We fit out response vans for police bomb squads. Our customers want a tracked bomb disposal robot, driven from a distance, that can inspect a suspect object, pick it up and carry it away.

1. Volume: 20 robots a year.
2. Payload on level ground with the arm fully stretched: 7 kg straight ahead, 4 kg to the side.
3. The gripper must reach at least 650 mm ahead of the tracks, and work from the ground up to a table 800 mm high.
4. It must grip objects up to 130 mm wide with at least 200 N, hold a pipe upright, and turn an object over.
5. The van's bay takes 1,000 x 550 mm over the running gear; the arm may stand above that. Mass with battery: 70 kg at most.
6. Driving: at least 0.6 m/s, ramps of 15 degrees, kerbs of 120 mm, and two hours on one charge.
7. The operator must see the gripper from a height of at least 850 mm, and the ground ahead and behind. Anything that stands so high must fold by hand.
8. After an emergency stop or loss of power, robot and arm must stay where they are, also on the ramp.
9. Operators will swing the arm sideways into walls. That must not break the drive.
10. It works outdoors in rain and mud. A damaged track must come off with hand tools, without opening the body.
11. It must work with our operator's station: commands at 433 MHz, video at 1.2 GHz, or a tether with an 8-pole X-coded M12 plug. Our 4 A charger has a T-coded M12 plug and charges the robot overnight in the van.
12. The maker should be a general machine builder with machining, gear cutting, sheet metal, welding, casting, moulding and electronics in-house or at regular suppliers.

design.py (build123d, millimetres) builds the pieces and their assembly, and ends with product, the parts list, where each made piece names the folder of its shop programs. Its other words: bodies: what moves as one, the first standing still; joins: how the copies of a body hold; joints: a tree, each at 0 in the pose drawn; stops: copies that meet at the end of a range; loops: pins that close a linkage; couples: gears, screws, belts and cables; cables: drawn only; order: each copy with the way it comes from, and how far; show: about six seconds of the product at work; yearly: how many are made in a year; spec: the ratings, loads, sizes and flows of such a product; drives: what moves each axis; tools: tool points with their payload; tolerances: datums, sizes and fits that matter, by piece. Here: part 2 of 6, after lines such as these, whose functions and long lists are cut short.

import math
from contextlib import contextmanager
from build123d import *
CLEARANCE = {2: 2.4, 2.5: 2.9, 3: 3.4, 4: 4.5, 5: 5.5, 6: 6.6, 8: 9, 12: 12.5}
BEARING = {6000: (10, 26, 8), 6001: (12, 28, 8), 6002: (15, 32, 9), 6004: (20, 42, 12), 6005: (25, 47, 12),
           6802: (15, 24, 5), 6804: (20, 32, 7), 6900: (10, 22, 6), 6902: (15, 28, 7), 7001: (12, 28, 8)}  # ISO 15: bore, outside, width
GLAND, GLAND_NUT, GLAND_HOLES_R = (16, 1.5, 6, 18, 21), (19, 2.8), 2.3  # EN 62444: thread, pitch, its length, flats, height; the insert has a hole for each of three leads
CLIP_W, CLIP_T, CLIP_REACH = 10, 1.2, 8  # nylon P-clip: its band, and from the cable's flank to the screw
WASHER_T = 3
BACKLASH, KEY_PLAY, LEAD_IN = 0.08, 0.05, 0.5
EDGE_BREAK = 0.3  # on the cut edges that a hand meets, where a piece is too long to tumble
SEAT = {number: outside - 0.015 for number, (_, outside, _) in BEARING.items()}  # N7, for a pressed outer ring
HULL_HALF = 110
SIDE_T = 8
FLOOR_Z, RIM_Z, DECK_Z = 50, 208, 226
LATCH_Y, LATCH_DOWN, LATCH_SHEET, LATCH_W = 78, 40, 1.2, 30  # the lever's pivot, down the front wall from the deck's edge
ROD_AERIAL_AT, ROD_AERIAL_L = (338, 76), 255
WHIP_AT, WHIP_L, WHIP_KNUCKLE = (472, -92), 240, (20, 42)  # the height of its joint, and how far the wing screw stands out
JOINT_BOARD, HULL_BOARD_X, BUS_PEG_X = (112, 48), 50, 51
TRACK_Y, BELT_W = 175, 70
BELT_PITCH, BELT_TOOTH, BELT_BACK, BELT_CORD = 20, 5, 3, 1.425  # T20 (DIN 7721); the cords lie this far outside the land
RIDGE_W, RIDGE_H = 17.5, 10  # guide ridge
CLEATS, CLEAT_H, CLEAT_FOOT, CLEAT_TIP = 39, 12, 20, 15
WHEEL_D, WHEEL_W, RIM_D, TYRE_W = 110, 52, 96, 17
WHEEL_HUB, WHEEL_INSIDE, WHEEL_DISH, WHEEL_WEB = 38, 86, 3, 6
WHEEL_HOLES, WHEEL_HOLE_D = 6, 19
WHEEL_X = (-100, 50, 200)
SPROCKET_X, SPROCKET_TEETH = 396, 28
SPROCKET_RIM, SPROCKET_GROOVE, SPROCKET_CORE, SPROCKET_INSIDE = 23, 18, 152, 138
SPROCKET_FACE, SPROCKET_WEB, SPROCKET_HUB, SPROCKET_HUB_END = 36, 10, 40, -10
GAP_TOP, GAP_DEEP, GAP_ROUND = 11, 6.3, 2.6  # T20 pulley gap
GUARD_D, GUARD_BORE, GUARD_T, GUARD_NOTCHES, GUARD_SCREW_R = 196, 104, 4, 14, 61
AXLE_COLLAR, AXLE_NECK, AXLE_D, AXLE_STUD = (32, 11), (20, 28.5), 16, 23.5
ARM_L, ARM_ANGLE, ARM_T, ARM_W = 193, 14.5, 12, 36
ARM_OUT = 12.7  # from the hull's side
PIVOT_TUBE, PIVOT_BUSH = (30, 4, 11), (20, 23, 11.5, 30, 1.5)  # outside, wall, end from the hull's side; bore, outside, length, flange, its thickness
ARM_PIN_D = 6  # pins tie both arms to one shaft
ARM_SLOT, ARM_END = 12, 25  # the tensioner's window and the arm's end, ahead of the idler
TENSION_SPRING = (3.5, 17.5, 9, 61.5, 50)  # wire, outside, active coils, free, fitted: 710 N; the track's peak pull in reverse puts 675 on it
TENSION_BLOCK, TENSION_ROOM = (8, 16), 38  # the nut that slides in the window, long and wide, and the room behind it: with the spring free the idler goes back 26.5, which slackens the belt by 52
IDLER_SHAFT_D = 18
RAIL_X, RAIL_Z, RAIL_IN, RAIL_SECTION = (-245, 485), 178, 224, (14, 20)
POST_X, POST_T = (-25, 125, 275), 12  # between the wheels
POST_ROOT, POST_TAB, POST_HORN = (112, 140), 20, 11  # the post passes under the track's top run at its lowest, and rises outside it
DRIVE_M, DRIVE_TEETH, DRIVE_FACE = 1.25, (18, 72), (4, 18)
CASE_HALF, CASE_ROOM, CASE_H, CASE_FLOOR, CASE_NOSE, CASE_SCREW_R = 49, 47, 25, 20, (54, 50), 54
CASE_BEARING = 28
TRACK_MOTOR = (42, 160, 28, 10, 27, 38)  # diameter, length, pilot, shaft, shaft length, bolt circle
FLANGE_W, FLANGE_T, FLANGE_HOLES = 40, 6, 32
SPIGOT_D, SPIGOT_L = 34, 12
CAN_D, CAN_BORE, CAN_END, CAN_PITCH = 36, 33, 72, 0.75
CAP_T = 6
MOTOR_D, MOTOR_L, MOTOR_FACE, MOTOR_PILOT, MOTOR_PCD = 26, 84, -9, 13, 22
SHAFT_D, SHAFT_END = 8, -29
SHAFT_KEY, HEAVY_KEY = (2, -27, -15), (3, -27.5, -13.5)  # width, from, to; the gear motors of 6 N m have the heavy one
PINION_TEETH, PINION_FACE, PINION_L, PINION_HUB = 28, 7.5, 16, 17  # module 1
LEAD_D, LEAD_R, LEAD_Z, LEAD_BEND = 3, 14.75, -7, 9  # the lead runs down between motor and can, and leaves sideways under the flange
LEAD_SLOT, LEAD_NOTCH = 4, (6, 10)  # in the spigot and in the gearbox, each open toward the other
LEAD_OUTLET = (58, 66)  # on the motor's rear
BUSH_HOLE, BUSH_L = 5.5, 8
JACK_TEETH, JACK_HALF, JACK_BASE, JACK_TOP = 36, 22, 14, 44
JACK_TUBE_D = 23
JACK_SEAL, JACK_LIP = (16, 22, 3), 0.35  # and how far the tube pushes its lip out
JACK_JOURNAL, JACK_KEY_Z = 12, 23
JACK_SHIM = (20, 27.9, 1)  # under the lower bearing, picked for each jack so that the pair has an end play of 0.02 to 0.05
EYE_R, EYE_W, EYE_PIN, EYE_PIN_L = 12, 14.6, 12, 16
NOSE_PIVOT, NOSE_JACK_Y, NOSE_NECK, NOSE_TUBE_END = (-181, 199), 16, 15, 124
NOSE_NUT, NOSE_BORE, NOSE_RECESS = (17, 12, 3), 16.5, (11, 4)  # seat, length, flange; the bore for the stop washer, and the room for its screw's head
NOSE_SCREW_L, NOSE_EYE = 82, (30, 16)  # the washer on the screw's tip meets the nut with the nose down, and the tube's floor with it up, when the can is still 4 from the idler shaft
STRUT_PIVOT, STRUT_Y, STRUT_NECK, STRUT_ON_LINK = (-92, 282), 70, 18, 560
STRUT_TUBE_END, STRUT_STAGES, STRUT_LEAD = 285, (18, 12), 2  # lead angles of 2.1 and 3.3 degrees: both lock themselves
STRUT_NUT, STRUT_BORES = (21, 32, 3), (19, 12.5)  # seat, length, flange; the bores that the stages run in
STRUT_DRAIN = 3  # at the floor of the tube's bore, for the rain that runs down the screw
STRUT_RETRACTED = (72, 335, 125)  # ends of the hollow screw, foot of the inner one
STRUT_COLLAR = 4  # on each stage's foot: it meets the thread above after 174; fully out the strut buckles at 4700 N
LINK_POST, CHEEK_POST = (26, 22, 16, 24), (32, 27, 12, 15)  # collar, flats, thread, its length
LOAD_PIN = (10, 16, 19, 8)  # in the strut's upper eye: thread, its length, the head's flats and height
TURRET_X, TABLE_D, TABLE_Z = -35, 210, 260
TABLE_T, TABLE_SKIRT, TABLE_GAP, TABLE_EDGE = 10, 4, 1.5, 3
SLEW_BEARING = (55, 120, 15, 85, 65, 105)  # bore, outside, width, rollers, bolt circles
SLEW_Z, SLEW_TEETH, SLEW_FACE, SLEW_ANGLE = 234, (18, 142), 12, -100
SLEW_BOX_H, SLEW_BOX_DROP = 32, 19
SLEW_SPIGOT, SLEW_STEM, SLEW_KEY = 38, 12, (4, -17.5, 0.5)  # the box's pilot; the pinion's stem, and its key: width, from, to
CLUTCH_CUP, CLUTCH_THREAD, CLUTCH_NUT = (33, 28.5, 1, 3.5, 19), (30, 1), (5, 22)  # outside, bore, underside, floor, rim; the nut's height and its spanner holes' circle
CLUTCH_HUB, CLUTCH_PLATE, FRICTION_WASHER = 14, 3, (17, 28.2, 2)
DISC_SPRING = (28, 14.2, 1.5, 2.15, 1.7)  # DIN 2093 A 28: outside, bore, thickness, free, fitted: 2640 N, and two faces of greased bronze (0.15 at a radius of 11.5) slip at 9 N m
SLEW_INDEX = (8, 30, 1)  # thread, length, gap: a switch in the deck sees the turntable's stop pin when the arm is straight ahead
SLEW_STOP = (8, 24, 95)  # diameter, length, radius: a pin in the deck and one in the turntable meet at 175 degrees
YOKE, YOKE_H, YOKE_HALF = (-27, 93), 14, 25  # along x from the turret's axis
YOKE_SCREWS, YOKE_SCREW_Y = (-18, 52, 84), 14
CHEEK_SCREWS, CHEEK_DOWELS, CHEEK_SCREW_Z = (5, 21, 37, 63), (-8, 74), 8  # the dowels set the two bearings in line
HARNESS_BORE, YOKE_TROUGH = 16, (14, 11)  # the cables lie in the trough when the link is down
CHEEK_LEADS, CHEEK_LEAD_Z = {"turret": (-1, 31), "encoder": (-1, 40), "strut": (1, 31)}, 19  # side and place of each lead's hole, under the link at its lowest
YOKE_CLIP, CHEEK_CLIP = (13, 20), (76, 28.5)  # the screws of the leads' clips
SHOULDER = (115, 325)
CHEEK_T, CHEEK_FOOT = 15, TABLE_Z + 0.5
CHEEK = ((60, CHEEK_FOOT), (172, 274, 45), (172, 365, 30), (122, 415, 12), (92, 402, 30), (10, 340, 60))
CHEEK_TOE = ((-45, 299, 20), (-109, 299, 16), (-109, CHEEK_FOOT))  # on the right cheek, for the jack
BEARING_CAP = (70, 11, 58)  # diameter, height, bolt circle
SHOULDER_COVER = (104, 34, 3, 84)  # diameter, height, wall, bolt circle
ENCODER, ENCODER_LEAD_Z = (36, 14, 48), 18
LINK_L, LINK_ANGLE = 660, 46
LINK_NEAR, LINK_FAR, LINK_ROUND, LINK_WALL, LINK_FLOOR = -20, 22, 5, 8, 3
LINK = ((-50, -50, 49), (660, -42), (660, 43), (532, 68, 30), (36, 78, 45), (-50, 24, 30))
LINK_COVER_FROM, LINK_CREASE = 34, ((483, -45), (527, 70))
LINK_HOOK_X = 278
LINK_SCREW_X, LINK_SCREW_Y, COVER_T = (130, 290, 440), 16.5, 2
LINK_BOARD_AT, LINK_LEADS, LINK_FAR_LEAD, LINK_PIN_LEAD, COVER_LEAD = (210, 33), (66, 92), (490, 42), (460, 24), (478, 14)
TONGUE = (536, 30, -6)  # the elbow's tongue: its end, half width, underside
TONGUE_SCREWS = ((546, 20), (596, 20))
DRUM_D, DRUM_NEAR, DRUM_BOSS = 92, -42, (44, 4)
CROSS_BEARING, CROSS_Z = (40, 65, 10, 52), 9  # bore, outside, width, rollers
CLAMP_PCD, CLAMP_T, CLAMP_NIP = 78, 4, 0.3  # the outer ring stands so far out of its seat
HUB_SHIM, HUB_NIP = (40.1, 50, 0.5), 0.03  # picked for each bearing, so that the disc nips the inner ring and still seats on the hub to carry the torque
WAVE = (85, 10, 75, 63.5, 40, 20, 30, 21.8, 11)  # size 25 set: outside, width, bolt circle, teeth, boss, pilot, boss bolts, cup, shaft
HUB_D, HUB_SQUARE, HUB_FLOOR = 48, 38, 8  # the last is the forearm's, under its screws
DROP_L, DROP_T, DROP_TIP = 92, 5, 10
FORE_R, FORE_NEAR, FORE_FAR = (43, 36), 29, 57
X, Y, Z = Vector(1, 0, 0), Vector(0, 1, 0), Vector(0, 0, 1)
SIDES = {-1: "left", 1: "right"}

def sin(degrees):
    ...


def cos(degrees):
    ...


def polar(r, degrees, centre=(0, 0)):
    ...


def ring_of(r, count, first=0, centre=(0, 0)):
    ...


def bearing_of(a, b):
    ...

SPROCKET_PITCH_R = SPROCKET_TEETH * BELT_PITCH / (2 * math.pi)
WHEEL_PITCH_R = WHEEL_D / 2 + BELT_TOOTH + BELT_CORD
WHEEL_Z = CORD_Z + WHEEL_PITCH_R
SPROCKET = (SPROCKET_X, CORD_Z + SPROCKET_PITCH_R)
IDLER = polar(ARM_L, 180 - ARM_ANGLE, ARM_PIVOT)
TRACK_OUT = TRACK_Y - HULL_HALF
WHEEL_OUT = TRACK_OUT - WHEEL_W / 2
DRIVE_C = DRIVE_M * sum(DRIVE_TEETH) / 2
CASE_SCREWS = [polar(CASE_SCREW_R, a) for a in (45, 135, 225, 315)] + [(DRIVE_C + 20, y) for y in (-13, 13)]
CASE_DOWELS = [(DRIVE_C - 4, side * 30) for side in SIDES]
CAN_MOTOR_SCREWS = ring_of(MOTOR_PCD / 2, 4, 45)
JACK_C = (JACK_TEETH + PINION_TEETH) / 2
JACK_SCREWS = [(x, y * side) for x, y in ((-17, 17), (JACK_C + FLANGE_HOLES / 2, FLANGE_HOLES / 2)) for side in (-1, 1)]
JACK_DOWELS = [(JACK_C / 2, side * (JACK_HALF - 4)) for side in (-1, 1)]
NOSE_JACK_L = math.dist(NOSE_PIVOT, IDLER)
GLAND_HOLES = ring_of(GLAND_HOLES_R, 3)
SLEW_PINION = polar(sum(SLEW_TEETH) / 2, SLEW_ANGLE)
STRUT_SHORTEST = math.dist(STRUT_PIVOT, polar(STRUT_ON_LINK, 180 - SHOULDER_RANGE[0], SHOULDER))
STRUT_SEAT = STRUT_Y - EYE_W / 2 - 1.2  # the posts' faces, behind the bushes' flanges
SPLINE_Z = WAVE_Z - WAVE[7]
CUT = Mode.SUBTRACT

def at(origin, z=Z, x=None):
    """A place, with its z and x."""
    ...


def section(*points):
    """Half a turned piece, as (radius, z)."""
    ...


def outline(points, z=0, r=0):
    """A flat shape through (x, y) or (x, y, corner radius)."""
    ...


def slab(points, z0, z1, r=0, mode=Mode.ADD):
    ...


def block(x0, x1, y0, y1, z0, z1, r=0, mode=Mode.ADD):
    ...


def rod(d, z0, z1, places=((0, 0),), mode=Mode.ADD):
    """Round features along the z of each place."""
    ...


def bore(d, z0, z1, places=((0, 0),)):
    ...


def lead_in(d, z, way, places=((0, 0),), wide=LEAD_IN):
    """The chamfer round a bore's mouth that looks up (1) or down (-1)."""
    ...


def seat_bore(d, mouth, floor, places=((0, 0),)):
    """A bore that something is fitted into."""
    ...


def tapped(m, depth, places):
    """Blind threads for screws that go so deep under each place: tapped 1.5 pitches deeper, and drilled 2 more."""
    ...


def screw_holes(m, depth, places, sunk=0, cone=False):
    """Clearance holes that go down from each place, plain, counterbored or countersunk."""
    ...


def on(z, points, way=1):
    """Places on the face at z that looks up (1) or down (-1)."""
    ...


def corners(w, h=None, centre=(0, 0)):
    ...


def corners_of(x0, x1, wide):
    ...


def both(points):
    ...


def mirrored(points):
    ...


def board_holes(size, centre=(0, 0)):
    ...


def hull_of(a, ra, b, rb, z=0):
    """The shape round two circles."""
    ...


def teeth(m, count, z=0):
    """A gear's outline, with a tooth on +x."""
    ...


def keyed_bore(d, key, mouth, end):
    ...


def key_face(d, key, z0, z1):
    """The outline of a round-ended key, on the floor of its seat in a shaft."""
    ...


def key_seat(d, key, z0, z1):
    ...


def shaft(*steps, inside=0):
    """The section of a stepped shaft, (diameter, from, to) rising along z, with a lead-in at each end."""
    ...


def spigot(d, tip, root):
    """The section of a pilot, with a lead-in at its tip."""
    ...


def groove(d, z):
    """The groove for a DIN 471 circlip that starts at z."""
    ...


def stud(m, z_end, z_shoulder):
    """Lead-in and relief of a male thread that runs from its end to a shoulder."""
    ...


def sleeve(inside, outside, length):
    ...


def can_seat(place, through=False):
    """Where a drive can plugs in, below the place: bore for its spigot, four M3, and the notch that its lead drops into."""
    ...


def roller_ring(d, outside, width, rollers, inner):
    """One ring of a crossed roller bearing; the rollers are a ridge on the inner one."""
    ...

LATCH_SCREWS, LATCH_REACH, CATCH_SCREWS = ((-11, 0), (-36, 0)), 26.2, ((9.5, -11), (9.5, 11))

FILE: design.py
def make_latch_lever():
    """With its bail."""
    half = LATCH_W / 2
    with BuildPart() as lever:
        extrude(Plane.XZ * outline(((6.5, 2, 5), (6.5, 15, 5), (-47, 15), (-47, 13.8), (-34, 12.6), (-9, 2.6, 3))), half, dir=Y, both=True)
        block(-48, 7, LATCH_SHEET - half, half - LATCH_SHEET, 0, 13.8, mode=CUT)
        block(0, 7, LATCH_SHEET - half, half - LATCH_SHEET, 0, 15, mode=CUT)
        bore(3.1, -half, half, [at((0, 0, 8.4), Y)])
        bore(8, 12, 15, LATCH_SCREWS)
        bail = lambda x, y, r: outline(mirrored(((-8.5, y), (x, y, r))), 3.9)
        extrude(bail(LATCH_REACH + 1.8, half + 4, 4.5) - bail(LATCH_REACH, half + 2.2, 2.7), 4.2, dir=Z)
        rod(3, half - 1, half + 3, [at((-7, 0, 6), Y * side) for side in SIDES])
    return lever.part


def make_catch_plate():
    with BuildPart() as plate:
        block(0, 15.1, -LATCH_W / 2 - 2, LATCH_W / 2 + 2, 0, LATCH_SHEET, 1.8)
        extrude(Plane.XZ * outline(((-1.2, 0, 1), (2, 0), (2, 1.2), (0, 1.2), (0, 10.3, 2), (3, 10.3), (3, 11.5), (-1.2, 11.5, 3.2))), 6, dir=Y, both=True)
        bore(4.3, 0, LATCH_SHEET, CATCH_SCREWS)
    return plate.part


def fitting(*steps):
    """A turned fitting that stands on a panel at z = 0."""
    with BuildPart() as part:
        revolve(shaft(*steps), Axis.Z)
    return part.part


def make_panel_nut(thread):
    with BuildPart() as nut:
        slab(ring_of((thread + 3) / math.sqrt(3), 6), 0, 3)
        bore(thread, 0, 3)
    return nut.part


def make_stop_button():
    with BuildPart() as button:
        revolve(section((0, -28), (7.5, -28), (7.5, -10), (8, -10), (8, 0), (10, 0), (10, 5), (6.5, 5), (6.5, 13), (15, 13), (15, 20), (12, 25), (6, 27), (0, 27)), Axis.Z)
    return button.part


def make_main_switch():
    with BuildPart() as switch:
        revolve(shaft((15, -34, -10), (16, -10, 0), (24, 0, 5), (12, 5, 9)), Axis.Z)
        block(-13, 13, -3.5, 3.5, 9, 22, 3)
    return switch.part


def make_socket():
    with BuildPart() as socket:  # IEC 61076-2-101 M12, in a 16 hole
        revolve(shaft((16, -13, 0), (20, 0, 3), (15, 3, 11)), Axis.Z)
        bore(12, 2.5, 11)
    return socket.part


def make_plug():
    return fitting((12, -8.5, 0), (20, 0, 12), (18, 12, 36), (14, 36, 46))  # IEC 61076-2-101 M12


def make_socket_cap():
    return fitting((12, -8, 0), (18, 0, 10))


def make_hull_camera():
    with BuildPart() as camera:
        revolve(section((0, -22), (8, -22), (8, 0), (12, 0), (12, 5), (9, 9), (5, 9), (5, 7.5), (0, 8.5)), Axis.Z)
    return camera.part


def make_whip_aerial():
    high, out = WHIP_KNUCKLE
    knuckle = at((0, 0, high), -Y)
    with BuildPart() as aerial:  # its joint stays clamped upright
        revolve(shaft((10, -11, 0), (17, 0, 7), (11, 7, 40), (3, 40, WHIP_L - 5), (5, WHIP_L - 5, WHIP_L)), Axis.Z)
        rod(16, -8, 12, [knuckle])
        rod(8, 12, out - 4, [knuckle])
        extrude(Plane.YZ * outline(((14 - out, high - 4), (14 - out, high + 4), (-out, high + 16, 3), (-out, high - 16, 3))), 2, dir=X, both=True)
    return aerial.part


def make_rod_aerial():
    return fitting((10, -13, 0), (17, 0, 16), (11, 16, ROD_AERIAL_L))


def make_vent_plug():
    with BuildPart() as plug:
        revolve(shaft((12, -6, 0), (20, 0, 5)), Axis.Z)
        bore(13, 3.5, 5)
    return plug.part


def make_grommet(d, hole, wall):
    inside, r = d / 2, hole / 2
    with BuildPart() as grommet:  # pushed in from outside
        revolve(section((inside, 2), (r + 1, 2), (r + 2, 0), (r, 0), (r, -wall), (r + 1, -wall), (r - 0.5, -wall - 2), (inside, -wall - 2)), Axis.Z)
    return grommet.part


def make_gland():
    d, _, long, flats, high = GLAND
    with BuildPart() as gland:  # body, dome nut and rubber insert as one
        revolve(section((5, -long), (d / 2 - 0.8, -long), (d / 2, 0.8 - long), (d / 2, high - 4), (5.5, high), (0, high), (0, high - 9), (5, high - 9)), Axis.Z)
        for z0, z1 in ((0, 5), (8, high - 5)):
            slab(ring_of(flats / math.sqrt(3), 6), z0, z1)
        bore(10, -long, high - 9)
        bore(LEAD_D, 0, high, GLAND_HOLES)
    return gland.part


def make_gland_nut():
    flats, high = GLAND_NUT
    with BuildPart() as nut:
        slab(ring_of(flats / math.sqrt(3), 6), 0, high)
        bore(GLAND[0], 0, high)
    return nut.part


def make_p_clip(d):
    """About its screw; the cable runs along y, on -x."""
    loop = at((-CLIP_REACH - d / 2, 0, CLIP_T + d / 2), Y)
    with BuildPart() as clip:
        rod(d + 2 * CLIP_T, -CLIP_W / 2, CLIP_W / 2, [loop])
        block(loop.position.X, CLIP_W / 2, -CLIP_W / 2, CLIP_W / 2, 0, 2 * CLIP_T)
        bore(d, -CLIP_W, CLIP_W, [loop])
        bore(4.4, 0, 2 * CLIP_T)
    return clip.part


def make_index_switch():
    return fitting((SLEW_INDEX[0], -SLEW_INDEX[1], 0))


def make_cable_bush():
    inside, r = LEAD_D / 2, BUSH_HOLE / 2 + 0.02
    with BuildPart() as bush:
        revolve(section((inside, 1.5), (3.2, 1.5), (3.9, 0), (r, 0), (r, -BUSH_L + 0.5), (r - 0.4, -BUSH_L), (inside, -BUSH_L)), Axis.Z)
    return bush.part


def make_lead_seal():
    wide, deep = LEAD_NOTCH
    with BuildPart() as seal:  # in the frame of its can, as the lead bends it
        slab(corners_of(SPIGOT_D / 2, FLANGE_W / 2, wide), -deep, 0)
        with Locations(at((LEAD_R + LEAD_BEND, 0, LEAD_Z + LEAD_BEND), Y)):
            Torus(LEAD_BEND, LEAD_D / 2, mode=CUT)
    return seal.part


# ================================================================ running gear
def belt_runs():
    """The pitch line, clockwise as seen from the left: (wheel, radius, angle where the belt meets it, wrap, straight run after it)."""
    wheels = ((SPROCKET, SPROCKET_PITCH_R), ((WHEEL_X[0], WHEEL_Z), WHEEL_PITCH_R), (IDLER, WHEEL_PITCH_R))
    pairs = list(zip(wheels, wheels[1:] + wheels[:1]))
    leaves = [bearing_of(a, b) + math.degrees(math.acos((ra - rb) / math.dist(a, b))) for (a, ra), (b, rb) in pairs]
    return [(a, ra, leaves[k - 1], (leaves[k - 1] - leaves[k]) % 360, math.sqrt(math.dist(a, b) ** 2 - (ra - rb) ** 2)) for k, ((a, ra), (b, rb)) in enumerate(pairs)]


BELT_RUNS = belt_runs()
BELT_L = sum(r * math.radians(wrap) + run for _, r, _, wrap, run in BELT_RUNS)
BELT_TEETH = round(BELT_L / BELT_PITCH)


def belt_spot(s, h=0):
    """The point that lies s along the pitch line and h outside it, and the way that points outward there."""
    s %= BELT_L
    for centre, r, meets, wrap, run in BELT_RUNS:
        arc = r * math.radians(wrap)
        if s <= arc + run + 1e-6:
            way = meets - math.degrees(min(s, arc) / r)
            return polar(max(s - arc, 0), way - 90, polar(r + h, way, centre)), way
        s -= arc + run


def belt_loop(h, z):
    edges, arcs = [], [[Vector(*polar(r + h, meets - wrap * k / 2, centre), z) for k in range(3)] for centre, r, meets, wrap, _ in BELT_RUNS]
    for arc, following in zip(arcs, arcs[1:] + arcs[:1]):
        edges += [Edge.make_three_point_arc(*arc), Edge.make_line(arc[2], following[0])]
    return Wire(edges)


def make_belt():
    tooth = ((-5.07, -BELT_CORD + 0.1), (-3.25, -BELT_CORD - BELT_TOOTH), (3.25, -BELT_CORD - BELT_TOOTH), (5.07, -BELT_CORD + 0.1))
    inside = [(*belt_spot(k * BELT_L / BELT_TEETH + u, h)[0], -BELT_W / 2) for k in range(BELT_TEETH) for u, h in tooth]
    with BuildPart() as belt:
        extrude(Face(belt_loop(BELT_BACK - BELT_CORD, -BELT_W / 2), [Wire.make_polygon(inside)]), BELT_W, dir=Z)
        extrude(Face(belt_loop(0, -RIDGE_W / 2), [belt_loop(-BELT_CORD - RIDGE_H, -RIDGE_W / 2)]), RIDGE_W, dir=Z)
    return belt.part


CLEAT_SECTION = ((-CLEAT_FOOT / 2, 0), (CLEAT_FOOT / 2, 0), (CLEAT_TIP / 2, CLEAT_H), (-CLEAT_TIP / 2, CLEAT_H))


def make_cleat():
    with BuildPart() as cleat:
        slab(CLEAT_SECTION, -BELT_W / 2, BELT_W / 2)
    return cleat.part


def make_wheel():
    """The outer face is up."""
    _, outside, deep = BEARING[6001]
    with BuildPart() as wheel:
        revolve(shaft((RIM_D, 0, TYRE_W), (RIM_D + 2, TYRE_W, WHEEL_W - TYRE_W), (RIM_D, WHEEL_W - TYRE_W, WHEEL_W), inside=outside - 4), Axis.Z)
        seat_bore(SEAT[6001], 0, deep)
        seat_bore(SEAT[6001], WHEEL_W, WHEEL_W - deep)
        for z0, z1 in ((0, WHEEL_W - WHEEL_DISH - WHEEL_WEB), (WHEEL_W - WHEEL_DISH, WHEEL_W)):
            revolve(section((WHEEL_HUB / 2, z0), (WHEEL_INSIDE / 2, z0), (WHEEL_INSIDE / 2, z1), (WHEEL_HUB / 2, z1)), Axis.Z, mode=CUT)
        bore(WHEEL_HOLE_D, 0, WHEEL_W, ring_of((WHEEL_HUB + WHEEL_INSIDE) / 4, WHEEL_HOLES))
    return wheel.part


def make_tyre():
    return sleeve(RIM_D, WHEEL_D, TYRE_W)


def make_wheel_spacer():
    return sleeve(13, 16, WHEEL_W - 2 * BEARING[6001][2])


def make_hub_washer():
    return sleeve(CLEARANCE[6], 16, WASHER_T)


def make_end_washer():
    return sleeve(CLEARANCE[8], 30, WASHER_T)


def make_stub_axle():
    end = WHEEL_OUT + WHEEL_W - 0.3
    with BuildPart() as axle:
        revolve(shaft((12, -AXLE_STUD, 0), (AXLE_COLLAR[0], 0, AXLE_COLLAR[1]), (AXLE_NECK[0], AXLE_COLLAR[1], AXLE_NECK[1]), (AXLE_D, AXLE_NECK[1], WHEEL_OUT), (12, WHEEL_OUT, end)), Axis.Z)
        stud(12, -AXLE_STUD, 0)
        tapped(6, 13, on(end, [(0, 0)]))
        for side in SIDES:  # spanner flats
            block(-20, 20, *sorted((side * 13.5, side * 20)), 0, AXLE_COLLAR[1], mode=CUT)
    return axle.part


SPRING_SEAT = IDLER_SHAFT_D / 2 + WASHER_T + TENSION_SPRING[4]
ARM_Y = HULL_HALF + ARM_OUT + ARM_T / 2


def make_swing_arm():
    """From its pivot along x."""
    r, half = IDLER_SHAFT_D / 2 + 0.05, ARM_W / 2
    with BuildPart() as arm:
        slab(mirrored(((-half, half, half - 1), (ARM_L + ARM_END, half, 6))), 0, ARM_T)
        seat_bore(PIVOT_BUSH[0], 0, ARM_T)
        seat_bore(ARM_PIN_D, half, -half, [at((0, 0, ARM_T / 2), Y)])
        block(ARM_L - SPRING_SEAT - TENSION_BLOCK[0] - TENSION_ROOM, ARM_L + ARM_SLOT, -r, r, 0, ARM_T, 2.1, CUT)
        bore(CLEARANCE[6], 0, ARM_SLOT - ARM_END, [at((ARM_L + ARM_END, 0, ARM_T / 2), X)])
    return arm.part


def make_nose_shaft():
    d, end = PIVOT_BUSH[0], ARM_Y + ARM_T / 2 + 2
    with BuildPart() as part:
        revolve(shaft((d, -end, end)), Axis.Z)
        bore(ARM_PIN_D, -d, d, [at((0, 0, side * ARM_Y), Y) for side in SIDES])
    return part.part


def make_idler_shaft():
    shoulder = HULL_HALF + WHEEL_OUT
    end = shoulder + WHEEL_W - 0.3
    with BuildPart() as part:  # of bar that is sold quenched and tempered
        revolve(shaft((12, -end, -shoulder), (IDLER_SHAFT_D, -shoulder, shoulder), (12, shoulder, end)), Axis.Z)
        for side in SIDES:
            tapped(6, 13, on(side * end, [(0, 0)], side))
            bore(CLEARANCE[6], -IDLER_SHAFT_D, IDLER_SHAFT_D, [at((0, 0, side * ARM_Y), X)])
    return part.part


def make_tension_block():
    (long, wide), half = TENSION_BLOCK, IDLER_SHAFT_D / 2 - 0.1
    with BuildPart() as nut:
        block(-wide / 2, wide / 2, -half, half, -long, 0, 1)
        bore(6, -long, 0)
    return nut.part


def make_tension_spring():
    wire, outside, _, _, fitted = TENSION_SPRING
    return sleeve(outside - 2 * wire, outside, fitted)


def make_sprocket():
    """About the belt's middle plane, the outer face up."""
    tip, rim = SPROCKET_PITCH_R - BELT_CORD, SPROCKET_GROOVE / 2 + SPROCKET_RIM
    web = SPROCKET_FACE - SPROCKET_WEB
    half = lambda depth: GAP_TOP / 2 - depth * sin(20) / cos(20)
    gap = outline(((tip + 2, -half(-2)), (tip + 2, half(-2)), (tip - GAP_DEEP, half(GAP_DEEP), GAP_ROUND), (tip - GAP_DEEP, -half(GAP_DEEP), GAP_ROUND)), -rim)
    with BuildPart() as sprocket:
        rod(SPROCKET_CORE, -rim, SPROCKET_FACE)
        for side in SIDES:
            rod(2 * tip, side * SPROCKET_GROOVE / 2, side * rim)
        extrude([Rot(0, 0, k * 360 / SPROCKET_TEETH) * gap for k in range(SPROCKET_TEETH)], 2 * rim, dir=Z, mode=CUT)
        bore(SPROCKET_INSIDE, -rim, web)
        rod(SPROCKET_HUB, SPROCKET_HUB_END, web)
        keyed_bore(20, 6, SPROCKET_HUB_END, SPROCKET_FACE)
        bore(5, web, SPROCKET_FACE, ring_of(GUARD_SCREW_R, 6))
    return sprocket.part


def make_guard_ring():
    with BuildPart() as guard:
        rod(GUARD_D, 0, GUARD_T)
        bore(GUARD_BORE, 0, GUARD_T)
        bore(16, 0, GUARD_T, ring_of(GUARD_D / 2, GUARD_NOTCHES))
        bore(CLEARANCE[5], 0, GUARD_T, ring_of(GUARD_SCREW_R, 6))
    return guard.part


def make_drive_case():
    """Open toward the hull at z = 0, the motor on +x."""
    nose, top = CASE_NOSE
    with BuildPart() as case:
        slab(mirrored(((-CASE_HALF, CASE_HALF, 20), (46, CASE_HALF, 14), (DRIVE_C + 27, 20, 7))), 0, CASE_H)
        rod(nose, CASE_H, top)
        bore(2 * CASE_ROOM, 0, CASE_FLOOR)
        bore(30, 0, CASE_FLOOR, [(DRIVE_C, 0)])
        seat_bore(SEAT[6004], CASE_FLOOR, CASE_BEARING + BEARING[6004][2])
        bore(33, 0, top)
        seat_bore(35, top, top - 7.5)
        screw_holes(5, CASE_H, on(CASE_H, CASE_SCREWS), sunk=7.5)
        seat_bore(4, 0, 7, CASE_DOWELS)
    return case.part


def make_drive_shaft():
    """z from the hull's side."""
    inner, hub, end = 2 - SIDE_T, TRACK_OUT + SPROCKET_HUB_END, TRACK_OUT + SPROCKET_FACE - 0.3
    with BuildPart() as part:
        revolve(shaft((15.01, inner, inner + BEARING[6002][2]), (20, inner + BEARING[6002][2], DRIVE_FACE[1]), (26, DRIVE_FACE[1], CASE_BEARING), (20, CASE_BEARING, end)), Axis.Z)
        key_seat(20, 6, DRIVE_FACE[0] - 0.5, DRIVE_FACE[1] - 0.5)
        key_seat(20, 6, hub + 8, hub + 36)
        tapped(8, 17, on(end, [(0, 0)]))
    return part.part


def make_sprocket_spacer():
    return sleeve(20.05, 25, TRACK_OUT + SPROCKET_HUB_END - CASE_BEARING - BEARING[6004][2])  # the seal runs on it


def make_drive_gear():
    with BuildPart() as gear:
        extrude(teeth(DRIVE_M, DRIVE_TEETH[1]), DRIVE_FACE[1] - DRIVE_FACE[0], dir=Z)
        keyed_bore(19.98, 6, DRIVE_FACE[1] - DRIVE_FACE[0], 0)
        bore(18, 0, DRIVE_FACE[1], ring_of(28, 6, 30))
    return gear.part


def make_drive_pinion():
    with BuildPart() as gear:
        extrude(teeth(DRIVE_M, DRIVE_TEETH[0]), DRIVE_FACE[1] - DRIVE_FACE[0] + 2, dir=Z)
        keyed_bore(TRACK_MOTOR[3] + 0.03, 3, 0, DRIVE_FACE[1])  # bonded with retaining compound: a press would harm the motor's bearings
    return gear.part


def make_track_motor():
    d, long, pilot, spindle, _, pcd = TRACK_MOTOR
    with BuildPart() as motor:  # brake and encoder, motor, planetary head
        revolve(shaft((d, -long, 36 - long), (d - 2, 36 - long, -56), (d + 4, -56, 0), (pilot, 0, 3)), Axis.Z)
        bore(spindle + 0.2, -6, 3)
        bore(4, -9, 0, ring_of(pcd / 2, 4))
    return motor.part


def make_track_motor_shaft():
    _, _, _, d, long, _ = TRACK_MOTOR
    with BuildPart() as part:
        revolve(shaft((d, -6, long)), Axis.Z)
        extrude(key_face(d, 3, long - 15, long - 1), 3, dir=X)
    return part.part


def make_rail():
    """Its inner face lies on z = 0."""
    thick, high = RAIL_SECTION
    with BuildPart() as rail:
        extrude(Plane.YZ * outline(((-high / 2, 0), (high / 2, 0), (high / 2, thick), (-high / 2, thick)), RAIL_X[0] - thick, 3), RAIL_X[1] - RAIL_X[0] + 2 * thick, dir=X)
        for x, way in zip(RAIL_X, (-1, 1)):
            split(bisect_by=Plane((x, 0, thick / 2), z_dir=(way, 0, 1)), keep=Keep.BOTTOM)
        screw_holes(6, thick, on(thick, [(x, 0) for x in POST_X]), cone=True)
    return rail.part


def make_rail_post():
    """x outward from the hull's side, y up from the ground."""
    (low, high), out = POST_ROOT, RAIL_IN - HULL_HALF
    tab, top = [(low + high + side * POST_TAB) / 2 for side in SIDES], RAIL_Z + RAIL_SECTION[1] / 2
    with BuildPart() as post:
        slab(((-SIDE_T, tab[0]), (0, tab[0]), (0, low), (out, high - 16, 8), (out, top), (out - POST_HORN, top, 3), (out - POST_HORN, high, 3), (0, high), (0, tab[1]), (-SIDE_T, tab[1])), -POST_T / 2, POST_T / 2)
        bore(6, 0, -POST_HORN, [at((out, RAIL_Z, 0), X)])
    return post.part


# ================================================================ drive can: z = 0 on the gearbox, the cap up
def make_can_flange():
    with BuildPart() as flange:
        block(-FLANGE_W / 2, FLANGE_W / 2, -FLANGE_W / 2, FLANGE_W / 2, 0, FLANGE_T, 4)
        revolve(spigot(SPIGOT_D - 0.04, -SPIGOT_L, 0), Axis.Z)
        bore(CAN_D, 1, FLANGE_T)
        bore(31, MOTOR_FACE, 1)
        bore(MOTOR_PILOT, -SPIGOT_L, MOTOR_FACE)
        screw_holes(3, SPIGOT_L + MOTOR_FACE, on(-SPIGOT_L, CAN_MOTOR_SCREWS, -1), cone=True)
        screw_holes(3, FLANGE_T, on(FLANGE_T, corners(FLANGE_HOLES)))
        extrude(hull_of((LEAD_R + 0.5, 0), LEAD_SLOT / 2, (SPIGOT_D / 2, 0), LEAD_SLOT / 2, -SPIGOT_L), SPIGOT_L + 1, dir=Z, mode=CUT)
    return flange.part


def make_can():
    with BuildPart() as can:
        revolve(shaft((CAN_D, 1, CAN_END), inside=CAN_BORE), Axis.Z)
    return can.part


def make_can_cap():
    with BuildPart() as cap:
        revolve(shaft((CAN_BORE + 0.08, -5, 0), (CAN_D, 0, CAP_T)), Axis.Z)
        bore(31, -5, CAP_T - 2)
    return cap.part


def make_gear_motor():
    end = MOTOR_FACE + MOTOR_L
    with BuildPart() as motor:  # planetary head, motor and encoder; a brake takes the end of a shorter motor
        revolve(shaft((MOTOR_PILOT - 0.02, MOTOR_FACE - 2, MOTOR_FACE), (MOTOR_D, MOTOR_FACE, MOTOR_FACE + 30), (MOTOR_D - 0.6, MOTOR_FACE + 30, end - 6), (MOTOR_D - 4, end - 6, end)), Axis.Z)
        slab(corners_of(0, LEAD_R + LEAD_D / 2, LEAD_SLOT), *LEAD_OUTLET)
        bore(SHAFT_D + 0.2, MOTOR_FACE - 2, MOTOR_FACE + 5)
        bore(12.2, MOTOR_FACE + 4.9, MOTOR_FACE + 8.1)
        bore(3, MOTOR_FACE, MOTOR_FACE + 6, CAN_MOTOR_SCREWS)
    return motor.part


def make_gear_motor_shaft(key):
    with BuildPart() as part:  # with the planet carrier that holds it in the head
        revolve(shaft((SHAFT_D, SHAFT_END, MOTOR_FACE + 5), (12, MOTOR_FACE + 5, MOTOR_FACE + 8)), Axis.Z)
        extrude(key_face(SHAFT_D, *key), key[0], dir=X)
    return part.part

def make_motor_pinion():
    with BuildPart() as pinion:
        extrude(teeth(1, PINION_TEETH), PINION_FACE, dir=Z)
        rod(PINION_HUB, PINION_FACE, PINION_L)
        keyed_bore(SHAFT_D, 2, PINION_L, 0)
        bore(3, 0, PINION_HUB, [at((0, 0, PINION_L - 4), -X)])
    return pinion.part


# ================================================================ screw jacks: z along the screw from the base's back, the motor on +x
JACK_PLAN = (-JACK_HALF, JACK_C + FLANGE_W / 2, -JACK_HALF, JACK_HALF)
JACK_BEARINGS = (JACK_BASE - BEARING[7001][2], JACK_TOP - 3 - BEARING[7001][2])  # angular contact, face to face: they take the screw's thrust


def make_jack_case():
    with BuildPart() as case:
        block(*JACK_PLAN, JACK_BASE, JACK_TOP, 4)
        bore(JACK_TEETH + 3.6, JACK_BASE, JACK_TOP - SPIGOT_L)
        bore(SPIGOT_D, JACK_BASE, JACK_TOP, [(JACK_C, 0)])
        seat_bore(SEAT[7001], JACK_TOP - SPIGOT_L, JACK_TOP - JACK_SEAL[2])
        seat_bore(JACK_SEAL[1], JACK_TOP, JACK_BASE)
        can_seat(Pos(JACK_C, 0, JACK_TOP))
        tapped(3, 6, on(JACK_BASE, JACK_SCREWS, -1))
        seat_bore(3, JACK_BASE, JACK_BASE + 6, JACK_DOWELS)
    return case.part


def jack_base(neck, pin):
    """pin: the way that the pivot runs."""
    with BuildPart() as base:
        block(*JACK_PLAN, 0, JACK_BASE, 4)
        eye = at((0, 0, -neck), pin, -Z)
        extrude(eye * outline(((-neck, -EYE_R), (EYE_R, -EYE_R, EYE_R), (EYE_R, EYE_R, EYE_R), (-neck, EYE_R))), EYE_W / 2, dir=pin, both=True)
        bore(EYE_PIN + 2, -EYE_W, EYE_W, [eye])
        seat_bore(BEARING[7001][1], JACK_BASE, JACK_BEARINGS[0] - JACK_SHIM[2])
        bore(23, 2, JACK_BASE)
        screw_holes(3, JACK_BASE, on(0, JACK_SCREWS, -1), sunk=4)
        seat_bore(3, JACK_BASE, JACK_BASE - 5, JACK_DOWELS)
    return base.part


def make_nose_jack_base():
    return jack_base(NOSE_NECK, X)


def make_strut_base():
    return jack_base(STRUT_NECK, Y)


def make_jack_shim():
    return sleeve(*JACK_SHIM)  # DIN 988


def make_jack_gear():
    low, high = JACK_BASE, JACK_BEARINGS[1]
    with BuildPart() as gear:
        extrude(teeth(1, JACK_TEETH, low + 1), PINION_FACE, dir=Z)
        rod(17, low, high)
        keyed_bore(JACK_JOURNAL, 2, high, low)
    return gear.part


def jack_tube(end, nut, *bores):
    """The turning tube of a jack, with its journal and the seat of its nut; end: the nut's face; bores: diameter and floor."""
    seat, long, flange = nut
    neck, top = JACK_TOP - JACK_SEAL[2], end - flange
    with BuildPart() as tube:
        revolve(shaft((JACK_JOURNAL, 3, neck), (JACK_SEAL[0], neck, JACK_TOP + 1), (JACK_TUBE_D, JACK_TOP + 1, top)), Axis.Z)
        groove(JACK_JOURNAL, JACK_BEARINGS[0] - 1.15)
        key_seat(JACK_JOURNAL, 2, JACK_KEY_Z - 7, JACK_KEY_Z + 7)
        for d, floor in (*bores, (seat, top - long - 0.5)):
            bore(d, floor, top)
    return tube.part


def jack_nut(nut, inside):
    seat, long, flange = nut
    with BuildPart() as part:
        revolve(shaft((seat + 0.05, -long, 0), (JACK_TUBE_D, 0, flange), inside=inside), Axis.Z)
    return part.part


def make_nose_tube():
    floor = round(NOSE_JACK_L) - NOSE_SCREW_L - WASHER_T - NOSE_NECK
    return jack_tube(NOSE_TUBE_END - NOSE_NECK, NOSE_NUT, (NOSE_BORE, floor), (NOSE_RECESS[0], floor - NOSE_RECESS[1]))


def make_nose_nut():
    return jack_nut(NOSE_NUT, 12)


def make_nose_screw():
    """From the idler shaft's axis, the screw pointing down."""
    d, wide = NOSE_EYE
    with BuildPart() as screw:
        revolve(shaft((12, -NOSE_SCREW_L, -d / 2), (d, -d / 2, d / 2)), Axis.Z)
        stud(12, -NOSE_SCREW_L, -d / 2)
        tapped(6, 7, on(-NOSE_SCREW_L, [(0, 0)], -1))
        for side in SIDES:
            block(*sorted((side * wide / 2, side * d)), -d, d, -d / 2, d / 2, mode=CUT)
        seat_bore(IDLER_SHAFT_D + 2, -wide / 2, wide / 2, [at((0, 0, 0), X)])
    return screw.part


def make_strut_tube():
    floor = STRUT_RETRACTED[0] - STRUT_NECK - 1
    with BuildPart() as tube:
        add(jack_tube(STRUT_TUBE_END - STRUT_NECK, STRUT_NUT, (STRUT_BORES[0], floor)))
        bore(STRUT_DRAIN, 0, JACK_TUBE_D, [at((0, 0, floor + STRUT_DRAIN / 2 + 0.5), X)])
    return tube.part


def make_strut_nut():
    return jack_nut(STRUT_NUT, STRUT_STAGES[0] + 0.1)


def make_strut_hollow_screw():
    foot, top, _ = STRUT_RETRACTED
    with BuildPart() as screw:  # as it lies when run in; its top end is the inner screw's nut
        revolve(shaft((STRUT_BORES[0] - 0.2, foot, foot + STRUT_COLLAR), (STRUT_STAGES[0], foot + STRUT_COLLAR, top), inside=STRUT_STAGES[1] + 0.1), Axis.Z)
        bore(STRUT_BORES[1], foot, top - STRUT_NUT[1])
    return screw.part


def make_strut_inner_screw():
    foot = STRUT_RETRACTED[2] - STRUT_SHORTEST
    with BuildPart() as screw:  # from its eye
        revolve(shaft((STRUT_BORES[1] - 0.1, foot, foot + STRUT_COLLAR), (STRUT_STAGES[1], foot + STRUT_COLLAR, -24), (14, -24, -8)), Axis.Z)
        rod(2 * EYE_R, -EYE_W / 2, EYE_W / 2, [at((0, 0, 0), Y)])
        bore(EYE_PIN + 2, -EYE_W, EYE_W, [at((0, 0, 0), Y)])
    return screw.part


def strut_post(collar, flats, thread, deep, long, *pin):
    revolve(shaft((thread, -deep, 0), (collar, 0, long), *pin), Axis.Z)
    stud(thread, -deep, 0)
    for side in SIDES:  # spanner flats
        block(-20, 20, *sorted((side * flats / 2, side * 20)), long - 10, long, mode=CUT)


def make_link_post():
    long = STRUT_SEAT - LINK_FAR
    with BuildPart() as post:
        strut_post(*LINK_POST, long)
        tapped(10, 16, on(long, [(0, 0)]))
    return post.part


def make_cheek_post():
    long = STRUT_SEAT - YOKE_HALF - CHEEK_T
    with BuildPart() as post:  # with the pin for the jack's eye
        strut_post(*CHEEK_POST, long, (EYE_PIN - 0.02, long, long + EYE_PIN_L))
        tapped(6, 13, on(long + EYE_PIN_L, [(0, 0)]))
    return post.part


def make_load_pin():
    m, long, flats, high = LOAD_PIN
    with BuildPart() as pin:  # its head holds the amplifier
        revolve(shaft((m, -long, -2), (8, -2, 0), (EYE_PIN - 0.03, 0, EYE_PIN_L + 1)), Axis.Z)
        slab(ring_of(flats / math.sqrt(3), 6), EYE_PIN_L, EYE_PIN_L + high)
    return pin.part


# ================================================================ turret
def make_turret_gear():
    with BuildPart() as gear:  # stands on the deck
        extrude(teeth(1, SLEW_TEETH[1]), SLEW_FACE, dir=Z)
        revolve(spigot(95.85, -2, 0), Axis.Z)
        bore(88, -2, SLEW_FACE)
        seat_bore(SLEW_BEARING[1], SLEW_FACE, SLEW_Z - DECK_Z)
        bore(CLEARANCE[5], 0, SLEW_FACE, ring_of(SLEW_BEARING[5] / 2, 8))
    return gear.part


def make_slew_outer_ring():
    with BuildPart() as ring:
        revolve(roller_ring(*SLEW_BEARING[:4], False), Axis.Z)
        screw_holes(5, SLEW_BEARING[2], on(SLEW_BEARING[2], ring_of(SLEW_BEARING[5] / 2, 8)), sunk=5.4)
    return ring.part


def make_slew_inner_ring():
    with BuildPart() as ring:
        revolve(roller_ring(*SLEW_BEARING[:4], True), Axis.Z)
        bore(5, 0, SLEW_BEARING[2], ring_of(SLEW_BEARING[4] / 2, 8, 22.5))
    return ring.part


YOKE_HOLES = [(x, side * YOKE_SCREW_Y) for x in YOKE_SCREWS for side in SIDES]


def make_turntable():
    """Its top lies at z = 0."""
    r, foot, seat = TABLE_D / 2, DECK_Z + TABLE_GAP - TABLE_Z, SLEW_Z + SLEW_BEARING[2] - TABLE_Z
    with BuildPart() as table:
        revolve(section((HARNESS_BORE / 2, 0), (r - TABLE_EDGE, 0), (r, -TABLE_EDGE), (r, foot), (r - TABLE_SKIRT, foot), (r - TABLE_SKIRT, -TABLE_T), (38, -TABLE_T), (38, seat),
                        (SLEW_BEARING[0] / 2 - 0.01, seat), (SLEW_BEARING[0] / 2 - 0.01, seat - 5 + LEAD_IN), (SLEW_BEARING[0] / 2 - 0.01 - LEAD_IN, seat - 5), (HARNESS_BORE / 2, seat - 5)), Axis.Z)
        screw_holes(5, -seat, on(0, ring_of(SLEW_BEARING[4] / 2, 8, 22.5)), sunk=5.4)
        bore(6, 0, seat - 5, YOKE_HOLES)
        bore(SLEW_SPIGOT, 0, -TABLE_T, [SLEW_PINION])
        seat_bore(SLEW_STOP[0], -TABLE_T, 0, [(SLEW_STOP[2], 0)])
        bore(3, 0, -TABLE_T, corners(FLANGE_HOLES, centre=SLEW_PINION))
    return table.part


SLEW_BEARINGS = (-SLEW_BOX_DROP, -BEARING[6804][2])


def make_pinion_box():
    with BuildPart() as box:
        block(-FLANGE_W / 2, FLANGE_W / 2, -FLANGE_W / 2, FLANGE_W / 2, 0, SLEW_BOX_H, 4)
        revolve(spigot(SLEW_SPIGOT - 0.04, -SLEW_BOX_DROP, 0), Axis.Z)
        bore(29, -SLEW_BOX_DROP, SLEW_BOX_H)
        seat_bore(SEAT[6804], SLEW_BEARINGS[0], SLEW_BEARINGS[0] + BEARING[6804][2])
        seat_bore(BEARING[6804][1], 0, SLEW_BEARINGS[1])  # H7: the upper bearing slides in on the clutch cup
        bore(SPIGOT_D, 0, SLEW_BOX_H)
        can_seat(Pos(0, 0, SLEW_BOX_H), through=True)
        bore(CLEARANCE[3], 0, SLEW_BOX_H, corners(FLANGE_HOLES))
    return box.part


def motor_socket(top):
    """A bore for a can's shaft, slotted for its key; top is the place of the can's flange."""
    seat_bore(SHAFT_D, -SPIGOT_L - 1, SHAFT_END - 1, [top])
    extrude(top * Plane((2, 0, 0), x_dir=Y, z_dir=X).location * hull_of((0, SHAFT_KEY[1] + 0.5), 1.01, (0, -SPIGOT_L), 1.01), 10, dir=X, mode=CUT)


# the pinion and its slip clutch, z from the turntable's top
SLEW_TEETH_Z = (-SLEW_BOX_DROP - SLEW_FACE - 2, -SLEW_BOX_DROP - 1)
SLEW_STEM_END, SLEW_PRESS = CLUTCH_CUP[3] - 1.5, 0.025
CLUTCH_PLATE_Z = CLUTCH_CUP[3] + FRICTION_WASHER[2]
CLUTCH_SPRING_Z = CLUTCH_PLATE_Z + CLUTCH_PLATE + FRICTION_WASHER[2]
CLUTCH_NUT_Z = CLUTCH_SPRING_Z + 2 * DISC_SPRING[4]


def make_turret_pinion():
    low, high = SLEW_TEETH_Z
    with BuildPart() as pinion:  # hardened, like the gear: the flanks bear 1020 MPa when the clutch slips
        extrude(teeth(1, SLEW_TEETH[0], low), high - low, dir=Z)
        revolve(spigot(SLEW_STEM + SLEW_PRESS, SLEW_STEM_END, high), Axis.Z)
        key_seat(SLEW_STEM, *SLEW_KEY)
    return pinion.part


def make_clutch_cup():
    outside, inside, under, floor, rim = CLUTCH_CUP
    with BuildPart() as cup:
        revolve(shaft((BEARING[6804][0] + 0.01, SLEW_TEETH_Z[1], 0), (23, 0, under), (outside, under, rim)), Axis.Z)
        bore(inside, floor, rim)
        bore(CLUTCH_THREAD[0], CLUTCH_SPRING_Z, rim)
        keyed_bore(SLEW_STEM, SLEW_KEY[0], SLEW_TEETH_Z[1], floor)
    return cup.part


def make_clutch_hub():
    low, high, top = SLEW_BOX_H + SHAFT_END + 1, CLUTCH_PLATE_Z + CLUTCH_PLATE, CLUTCH_CUP[4]
    with BuildPart() as hub:  # on the motor's shaft; its plate runs between the friction washers
        revolve(shaft((CLUTCH_HUB, low, CLUTCH_PLATE_Z), (DISC_SPRING[0], CLUTCH_PLATE_Z, high), (CLUTCH_HUB, high, top)), Axis.Z)
        keyed_bore(SHAFT_D, HEAVY_KEY[0], top, low)
    return hub.part


def make_friction_washer():
    return sleeve(*FRICTION_WASHER)


def make_disc_spring():
    outside, inside, t, _, fitted = DISC_SPRING
    with BuildPart() as spring:
        revolve(section((outside / 2, 0), (outside / 2, t), (inside / 2, fitted), (inside / 2, fitted - t)), Axis.Z)
    return spring.part


def make_clutch_nut():
    high, pcd = CLUTCH_NUT
    with BuildPart() as nut:  # set with a pin spanner until the clutch slips at its torque, and locked
        revolve(shaft((CLUTCH_THREAD[0], 0, high), inside=CLUTCH_HUB + 0.2), Axis.Z)
        bore(3.2, 0, high, ring_of(pcd / 2, 2, 45))
    return nut.part


def make_yoke_block():
    with BuildPart() as yoke:
        block(*YOKE, -YOKE_HALF, YOKE_HALF, 0, YOKE_H, 3)
        block(YOKE[0] - 1, YOKE[1] + 1, -YOKE_TROUGH[0] / 2, YOKE_TROUGH[0] / 2, YOKE_H - YOKE_TROUGH[1], YOKE_H, mode=CUT)
        bore(8, 0, YOKE_H)
        screw_holes(6, YOKE_H, on(YOKE_H, YOKE_HOLES), sunk=6.5)
        tapped(4, 6, on(YOKE_H, both([YOKE_CLIP])))
        tapped(6, 10, [at((x, side * YOKE_HALF, CHEEK_SCREW_Z), Y * side) for x in CHEEK_SCREWS for side in SIDES])
        seat_bore(6, 0, -YOKE_HALF, [at((x, side * YOKE_HALF, CHEEK_SCREW_Z), Y * side) for x in CHEEK_DOWELS for side in SIDES])
    return yoke.part


def cheek(side):
    """Outer face up, at z = 0, about the shoulder's axis."""
    flat = lambda points: [(p[0] - SHOULDER[0], -side * (p[1] - SHOULDER[1]), *p[2:]) for p in points]
    with BuildPart() as plate:
        slab(flat(CHEEK + (CHEEK_TOE if side > 0 else ((TURRET_X + YOKE[0], TABLE_Z + 8, 8), (TURRET_X + YOKE[0], CHEEK_FOOT)))), -CHEEK_T, 0)
        seat_bore(SEAT[6005], 0, -BEARING[6005][2])
        bore(41, 0, -CHEEK_T)
        screw_holes(6, CHEEK_T, on(0, flat((TURRET_X + x, TABLE_Z + CHEEK_SCREW_Z) for x in CHEEK_SCREWS)), sunk=5)
        bore(6, 0, -CHEEK_T, flat((TURRET_X + x, TABLE_Z + CHEEK_SCREW_Z) for x in CHEEK_DOWELS))
        bore(4, 0, -CHEEK_T, ring_of(BEARING_CAP[2] / 2, 4, 45))
        bore(BUSH_HOLE, 0, -CHEEK_T, flat((TURRET_X + x, TABLE_Z + CHEEK_LEAD_Z) for s, x in CHEEK_LEADS.values() if s == side))
        if side > 0:
            bore(CHEEK_POST[2], 0, -CHEEK_T, flat([STRUT_PIVOT]))
        else:
            bore(4, 0, -CHEEK_T, ring_of(SHOULDER_COVER[3] / 2, 3, 90) + flat([(TURRET_X + CHEEK_CLIP[0], TABLE_Z + CHEEK_CLIP[1])]))
    return plate.part


def make_left_cheek():
    return cheek(-1)


def make_right_cheek():
    return cheek(1)


SHOULDER_HALF = YOKE_HALF + CHEEK_T


def make_shoulder_shaft():
    with BuildPart() as part:  # austenitic, so that it leaves the magnet its field
        revolve(shaft((24.98, 0.3 - SHOULDER_HALF, SHOULDER_HALF), (31, SHOULDER_HALF, SHOULDER_HALF + 8)), Axis.Z)
        tapped(8, 13, on(0.3 - SHOULDER_HALF, [(0, 0)], -1))
        bore(6.1, SHOULDER_HALF + 5, SHOULDER_HALF + 8)  # for the encoder's magnet
    return part.part


def make_shoulder_spacer():
    return sleeve(25.1, 31, SHOULDER_HALF - BEARING[6005][2] - LINK_FAR)


def make_bearing_cap():
    d, high, pcd = BEARING_CAP
    with BuildPart() as cap:
        revolve(shaft((d, 0, high)), Axis.Z)
        bore(41, 0, high - 2)
        screw_holes(4, high, on(high, ring_of(pcd / 2, 4, 45)), sunk=4.5)
        bore(3, 0, high, ring_of(ENCODER[2] / 2, 2))
    return cap.part


def make_encoder():
    d, high, pitch = ENCODER
    with BuildPart() as encoder:
        rod(d, 0, high)
        extrude(hull_of((-pitch / 2, 0), 5, (pitch / 2, 0), 5), 3)
        bore(CLEARANCE[3], 0, 3, ring_of(pitch / 2, 2))
    return encoder.part


ENCODER_LEAD = at((0, -SHOULDER_COVER[0] / 2, ENCODER_LEAD_Z), -Y)


def make_shoulder_cover():
    d, high, wall, pcd = SHOULDER_COVER
    r = d / 2
    with BuildPart() as cover:
        revolve(section((r - wall, 0), (r, 0), (r, high - 6), (r - 4, high - 2), (18, high - 2), (16, high), (0, high), (0, high - 7), (r - wall, high - 7)), Axis.Z)
        screw_holes(4, 5, on(high - 2, ring_of(pcd / 2, 3, 90)), cone=True)
        bore(BUSH_HOLE, 0, -2 * wall, [ENCODER_LEAD])
    return cover.part


# ================================================================ upper link: x from the shoulder, z to the robot's right
def link_edge(inset, z):
    face = outline(LINK, z)
    return Face(face.outer_wire().offset_2d(-inset)) if inset else face


def link_window(inset, z):
    """What lies between the hub and the slanted crease, inside the link's edge."""
    (xa, ya), (xb, yb) = LINK_CREASE
    lean = (xb - xa) / (yb - ya)
    return (link_edge(inset, z) & outline(((LINK_COVER_FROM + inset, -90), (xa - inset + lean * (-90 - ya), -90), (xa - inset + lean * (90 - ya), 90), (LINK_COVER_FROM + inset, 90)), z)).faces()[0]


LINK_SCREWS = [(x, side * LINK_SCREW_Y) for x in LINK_SCREW_X for side in SIDES]
LINK_SLOPE = bearing_of(*LINK[:2])
*LINK_ENTRIES, LINK_HOOK = [at((*polar(x - LINK[0][0], LINK_SLOPE, LINK[0]), 2), polar(1, LINK_SLOPE - 90)) for x in (*LINK_LEADS, LINK_HOOK_X)]  # in the lower edge
LINK_GLAND = LINK_ENTRIES[1] * at((0, 0, -LINK_WALL), -Z)  # it stands inside the link, whose edge comes down close to the yoke
TONGUE_HOLES = [(x, side * y) for x, y in TONGUE_SCREWS for side in SIDES]


def make_upper_link():
    floor = LINK_FAR - LINK_FLOOR
    with BuildPart() as link:
        extrude(link_edge(0, LINK_NEAR), LINK_FAR - LINK_NEAR, dir=Z)
        fillet([e for e in link.edges().group_by(Axis.Z)[0] if e.center().X < LINK_L - 1], LINK_ROUND)
        bore(DRUM_D + 0.6, LINK_NEAR, LINK_FAR, [(LINK_L, 0)])
        block(LINK_L - 22, LINK_L, -60, 60, LINK_NEAR, LINK_FAR, mode=CUT)
        with BuildSketch(Plane.XY.offset(LINK_NEAR)) as room:  # the hollow, with a rib at each pair of screws
            add(link_window(LINK_WALL, 0))
            for x in LINK_SCREW_X:
                add(hull_of((x, -LINK_SCREW_Y), 6, (x, LINK_SCREW_Y), 6), mode=CUT)
            fillet([v for v in room.face().outer_wire().vertices() if v.X < LINK_COVER_FROM + LINK_WALL + 0.1 or v.X > LINK_SCREW_X[-1]], 7)
        extrude(amount=floor - LINK_NEAR, mode=CUT)
        rod(8, floor - 4, floor, board_holes(JOINT_BOARD, LINK_BOARD_AT))
        bore(3, floor - 4, LINK_FAR, board_holes(JOINT_BOARD, LINK_BOARD_AT))
        lead_in(3, LINK_FAR, 1, board_holes(JOINT_BOARD, LINK_BOARD_AT), EDGE_BREAK)
        tapped(4, 8, on(LINK_NEAR, LINK_SCREWS, -1))
        seat_bore(25, LINK_NEAR, LINK_FAR)
        block(TONGUE[0] - 0.1, LINK_L, -TONGUE[1] - 0.05, TONGUE[1] + 0.05, TONGUE[2], LINK_FAR, 6, CUT)
        block(LINK_L - DRUM_D / 2 + 2, LINK_L, -60, 60, TONGUE[2], LINK_FAR, mode=CUT)
        bore(6, LINK_NEAR, TONGUE[2], TONGUE_HOLES)
        lead_in(6, LINK_NEAR, -1, TONGUE_HOLES, EDGE_BREAK)
        for place, hole in zip((*LINK_ENTRIES, LINK_HOOK), (8, GLAND[0], 6)):
            bore(hole, 1, -LINK_WALL - 1, [place])
        lead_in(GLAND[0], 0, 1, [LINK_ENTRIES[1]])  # the leads leave over this edge
        bore(8, floor, LINK_FAR, [LINK_FAR_LEAD, LINK_PIN_LEAD])
    return link.part


def make_link_cover():
    with BuildPart() as cover:
        extrude(link_window(LINK_ROUND, 0), COVER_T, dir=Z)
        bore(CLEARANCE[4], 0, COVER_T, LINK_SCREWS)
        bore(8, 0, COVER_T, [COVER_LEAD])  # the elbow motor's lead
    return cover.part


def make_hook():
    with BuildPart() as hook:
        revolve(shaft((6, -7, 0), (13, 0, 4), (7, 4, 20)), Axis.Z)
        rod(8, -4, 24, [at((0, 0, 20), X)])
    return hook.part


def make_link_spacer():
    return sleeve(25.1, 31, SHOULDER_HALF - BEARING[6005][2] + LINK_NEAR)


# ================================================================ elbow: about its axis, z as on the link
DRUM_SEAM = -22
CROSS_TOP = CROSS_Z + CROSS_BEARING[2]
CROSS_FACE, HUB_SHOULDER = CROSS_TOP - CLAMP_NIP, CROSS_TOP + HUB_SHIM[2] - HUB_NIP
SPLINE_SCREWS = ring_of(WAVE[2] / 2, 12, 210)[:10]  # the motor lies over the other two
HUB_SCREWS = ring_of(WAVE[6] / 2, 8, 22.5)  # M6 class 12.9 at 13.6 kN each: the faces slip at 245 N m


def make_elbow_housing():
    with BuildPart() as housing:
        rod(DRUM_D, TONGUE[2], LINK_FAR)
        block(TONGUE[0] - LINK_L, 0, -TONGUE[1], TONGUE[1], TONGUE[2], LINK_FAR, 6.2)
        fillet([e for e in housing.edges().filter_by(Axis.Z) if e.is_interior], 4.2)
        rod(DRUM_D, DRUM_SEAM, TONGUE[2])
        block(-DRUM_D / 2 - 0.5, DRUM_D, -DRUM_D, DRUM_D, CROSS_FACE, LINK_FAR, mode=CUT)
        seat_bore(WAVE[0], DRUM_SEAM, SPLINE_Z)
        bore(66, SPLINE_Z, CROSS_Z - 2.5)
        bore(58, SPLINE_Z, CROSS_TOP)
        seat_bore(CROSS_BEARING[1], CROSS_FACE, CROSS_Z)
        tapped(4, 8, on(SPLINE_Z, SPLINE_SCREWS, -1))
        tapped(3, 6, on(CROSS_FACE, ring_of(CLAMP_PCD / 2, 8, 22.5)))
        screw_holes(6, LINK_FAR - TONGUE[2], on(LINK_FAR, [(x - LINK_L, y) for x, y in TONGUE_HOLES]), sunk=11)
        bore(LINK_POST[2], TONGUE[2], LINK_FAR, [(STRUT_ON_LINK - LINK_L, 0)])
    return housing.part


def make_cross_outer_ring():
    with BuildPart() as ring:
        revolve(roller_ring(*CROSS_BEARING, False), Axis.Z)
    return ring.part


def make_cross_inner_ring():
    with BuildPart() as ring:
        revolve(roller_ring(*CROSS_BEARING, True), Axis.Z)
    return ring.part


def make_clamp_ring():
    with BuildPart() as ring:
        revolve(shaft((DRUM_D, 0, CLAMP_T), inside=58), Axis.Z)
        screw_holes(3, CLAMP_T, on(CLAMP_T, ring_of(CLAMP_PCD / 2, 8, 22.5)), cone=True)
    return ring.part


def hub_square(z, play=0):
    half = HUB_SQUARE / 2 + play
    return outline(((-half, -half), (half, -half), (half, half), (-half, half)), z, 8 + play)


def make_elbow_hub():
    with BuildPart() as hub:
        revolve(shaft((CROSS_BEARING[0], CROSS_Z, HUB_SHOULDER), (HUB_D, HUB_SHOULDER, FORE_NEAR - DROP_T)), Axis.Z)
        extrude(hub_square(FORE_NEAR - DROP_T), DROP_T, dir=Z)
        chamfer(hub.edges().group_by(Axis.Z)[-1], LEAD_IN)
        revolve(spigot(19.98, FORE_NEAR + 4, FORE_NEAR), Axis.Z)
        seat_bore(WAVE[5], CROSS_Z, CROSS_Z + 4)
        bore(6, CROSS_Z, FORE_NEAR, HUB_SCREWS)
    return hub.part


def make_shim_ring():
    return sleeve(*HUB_SHIM)  # DIN 988
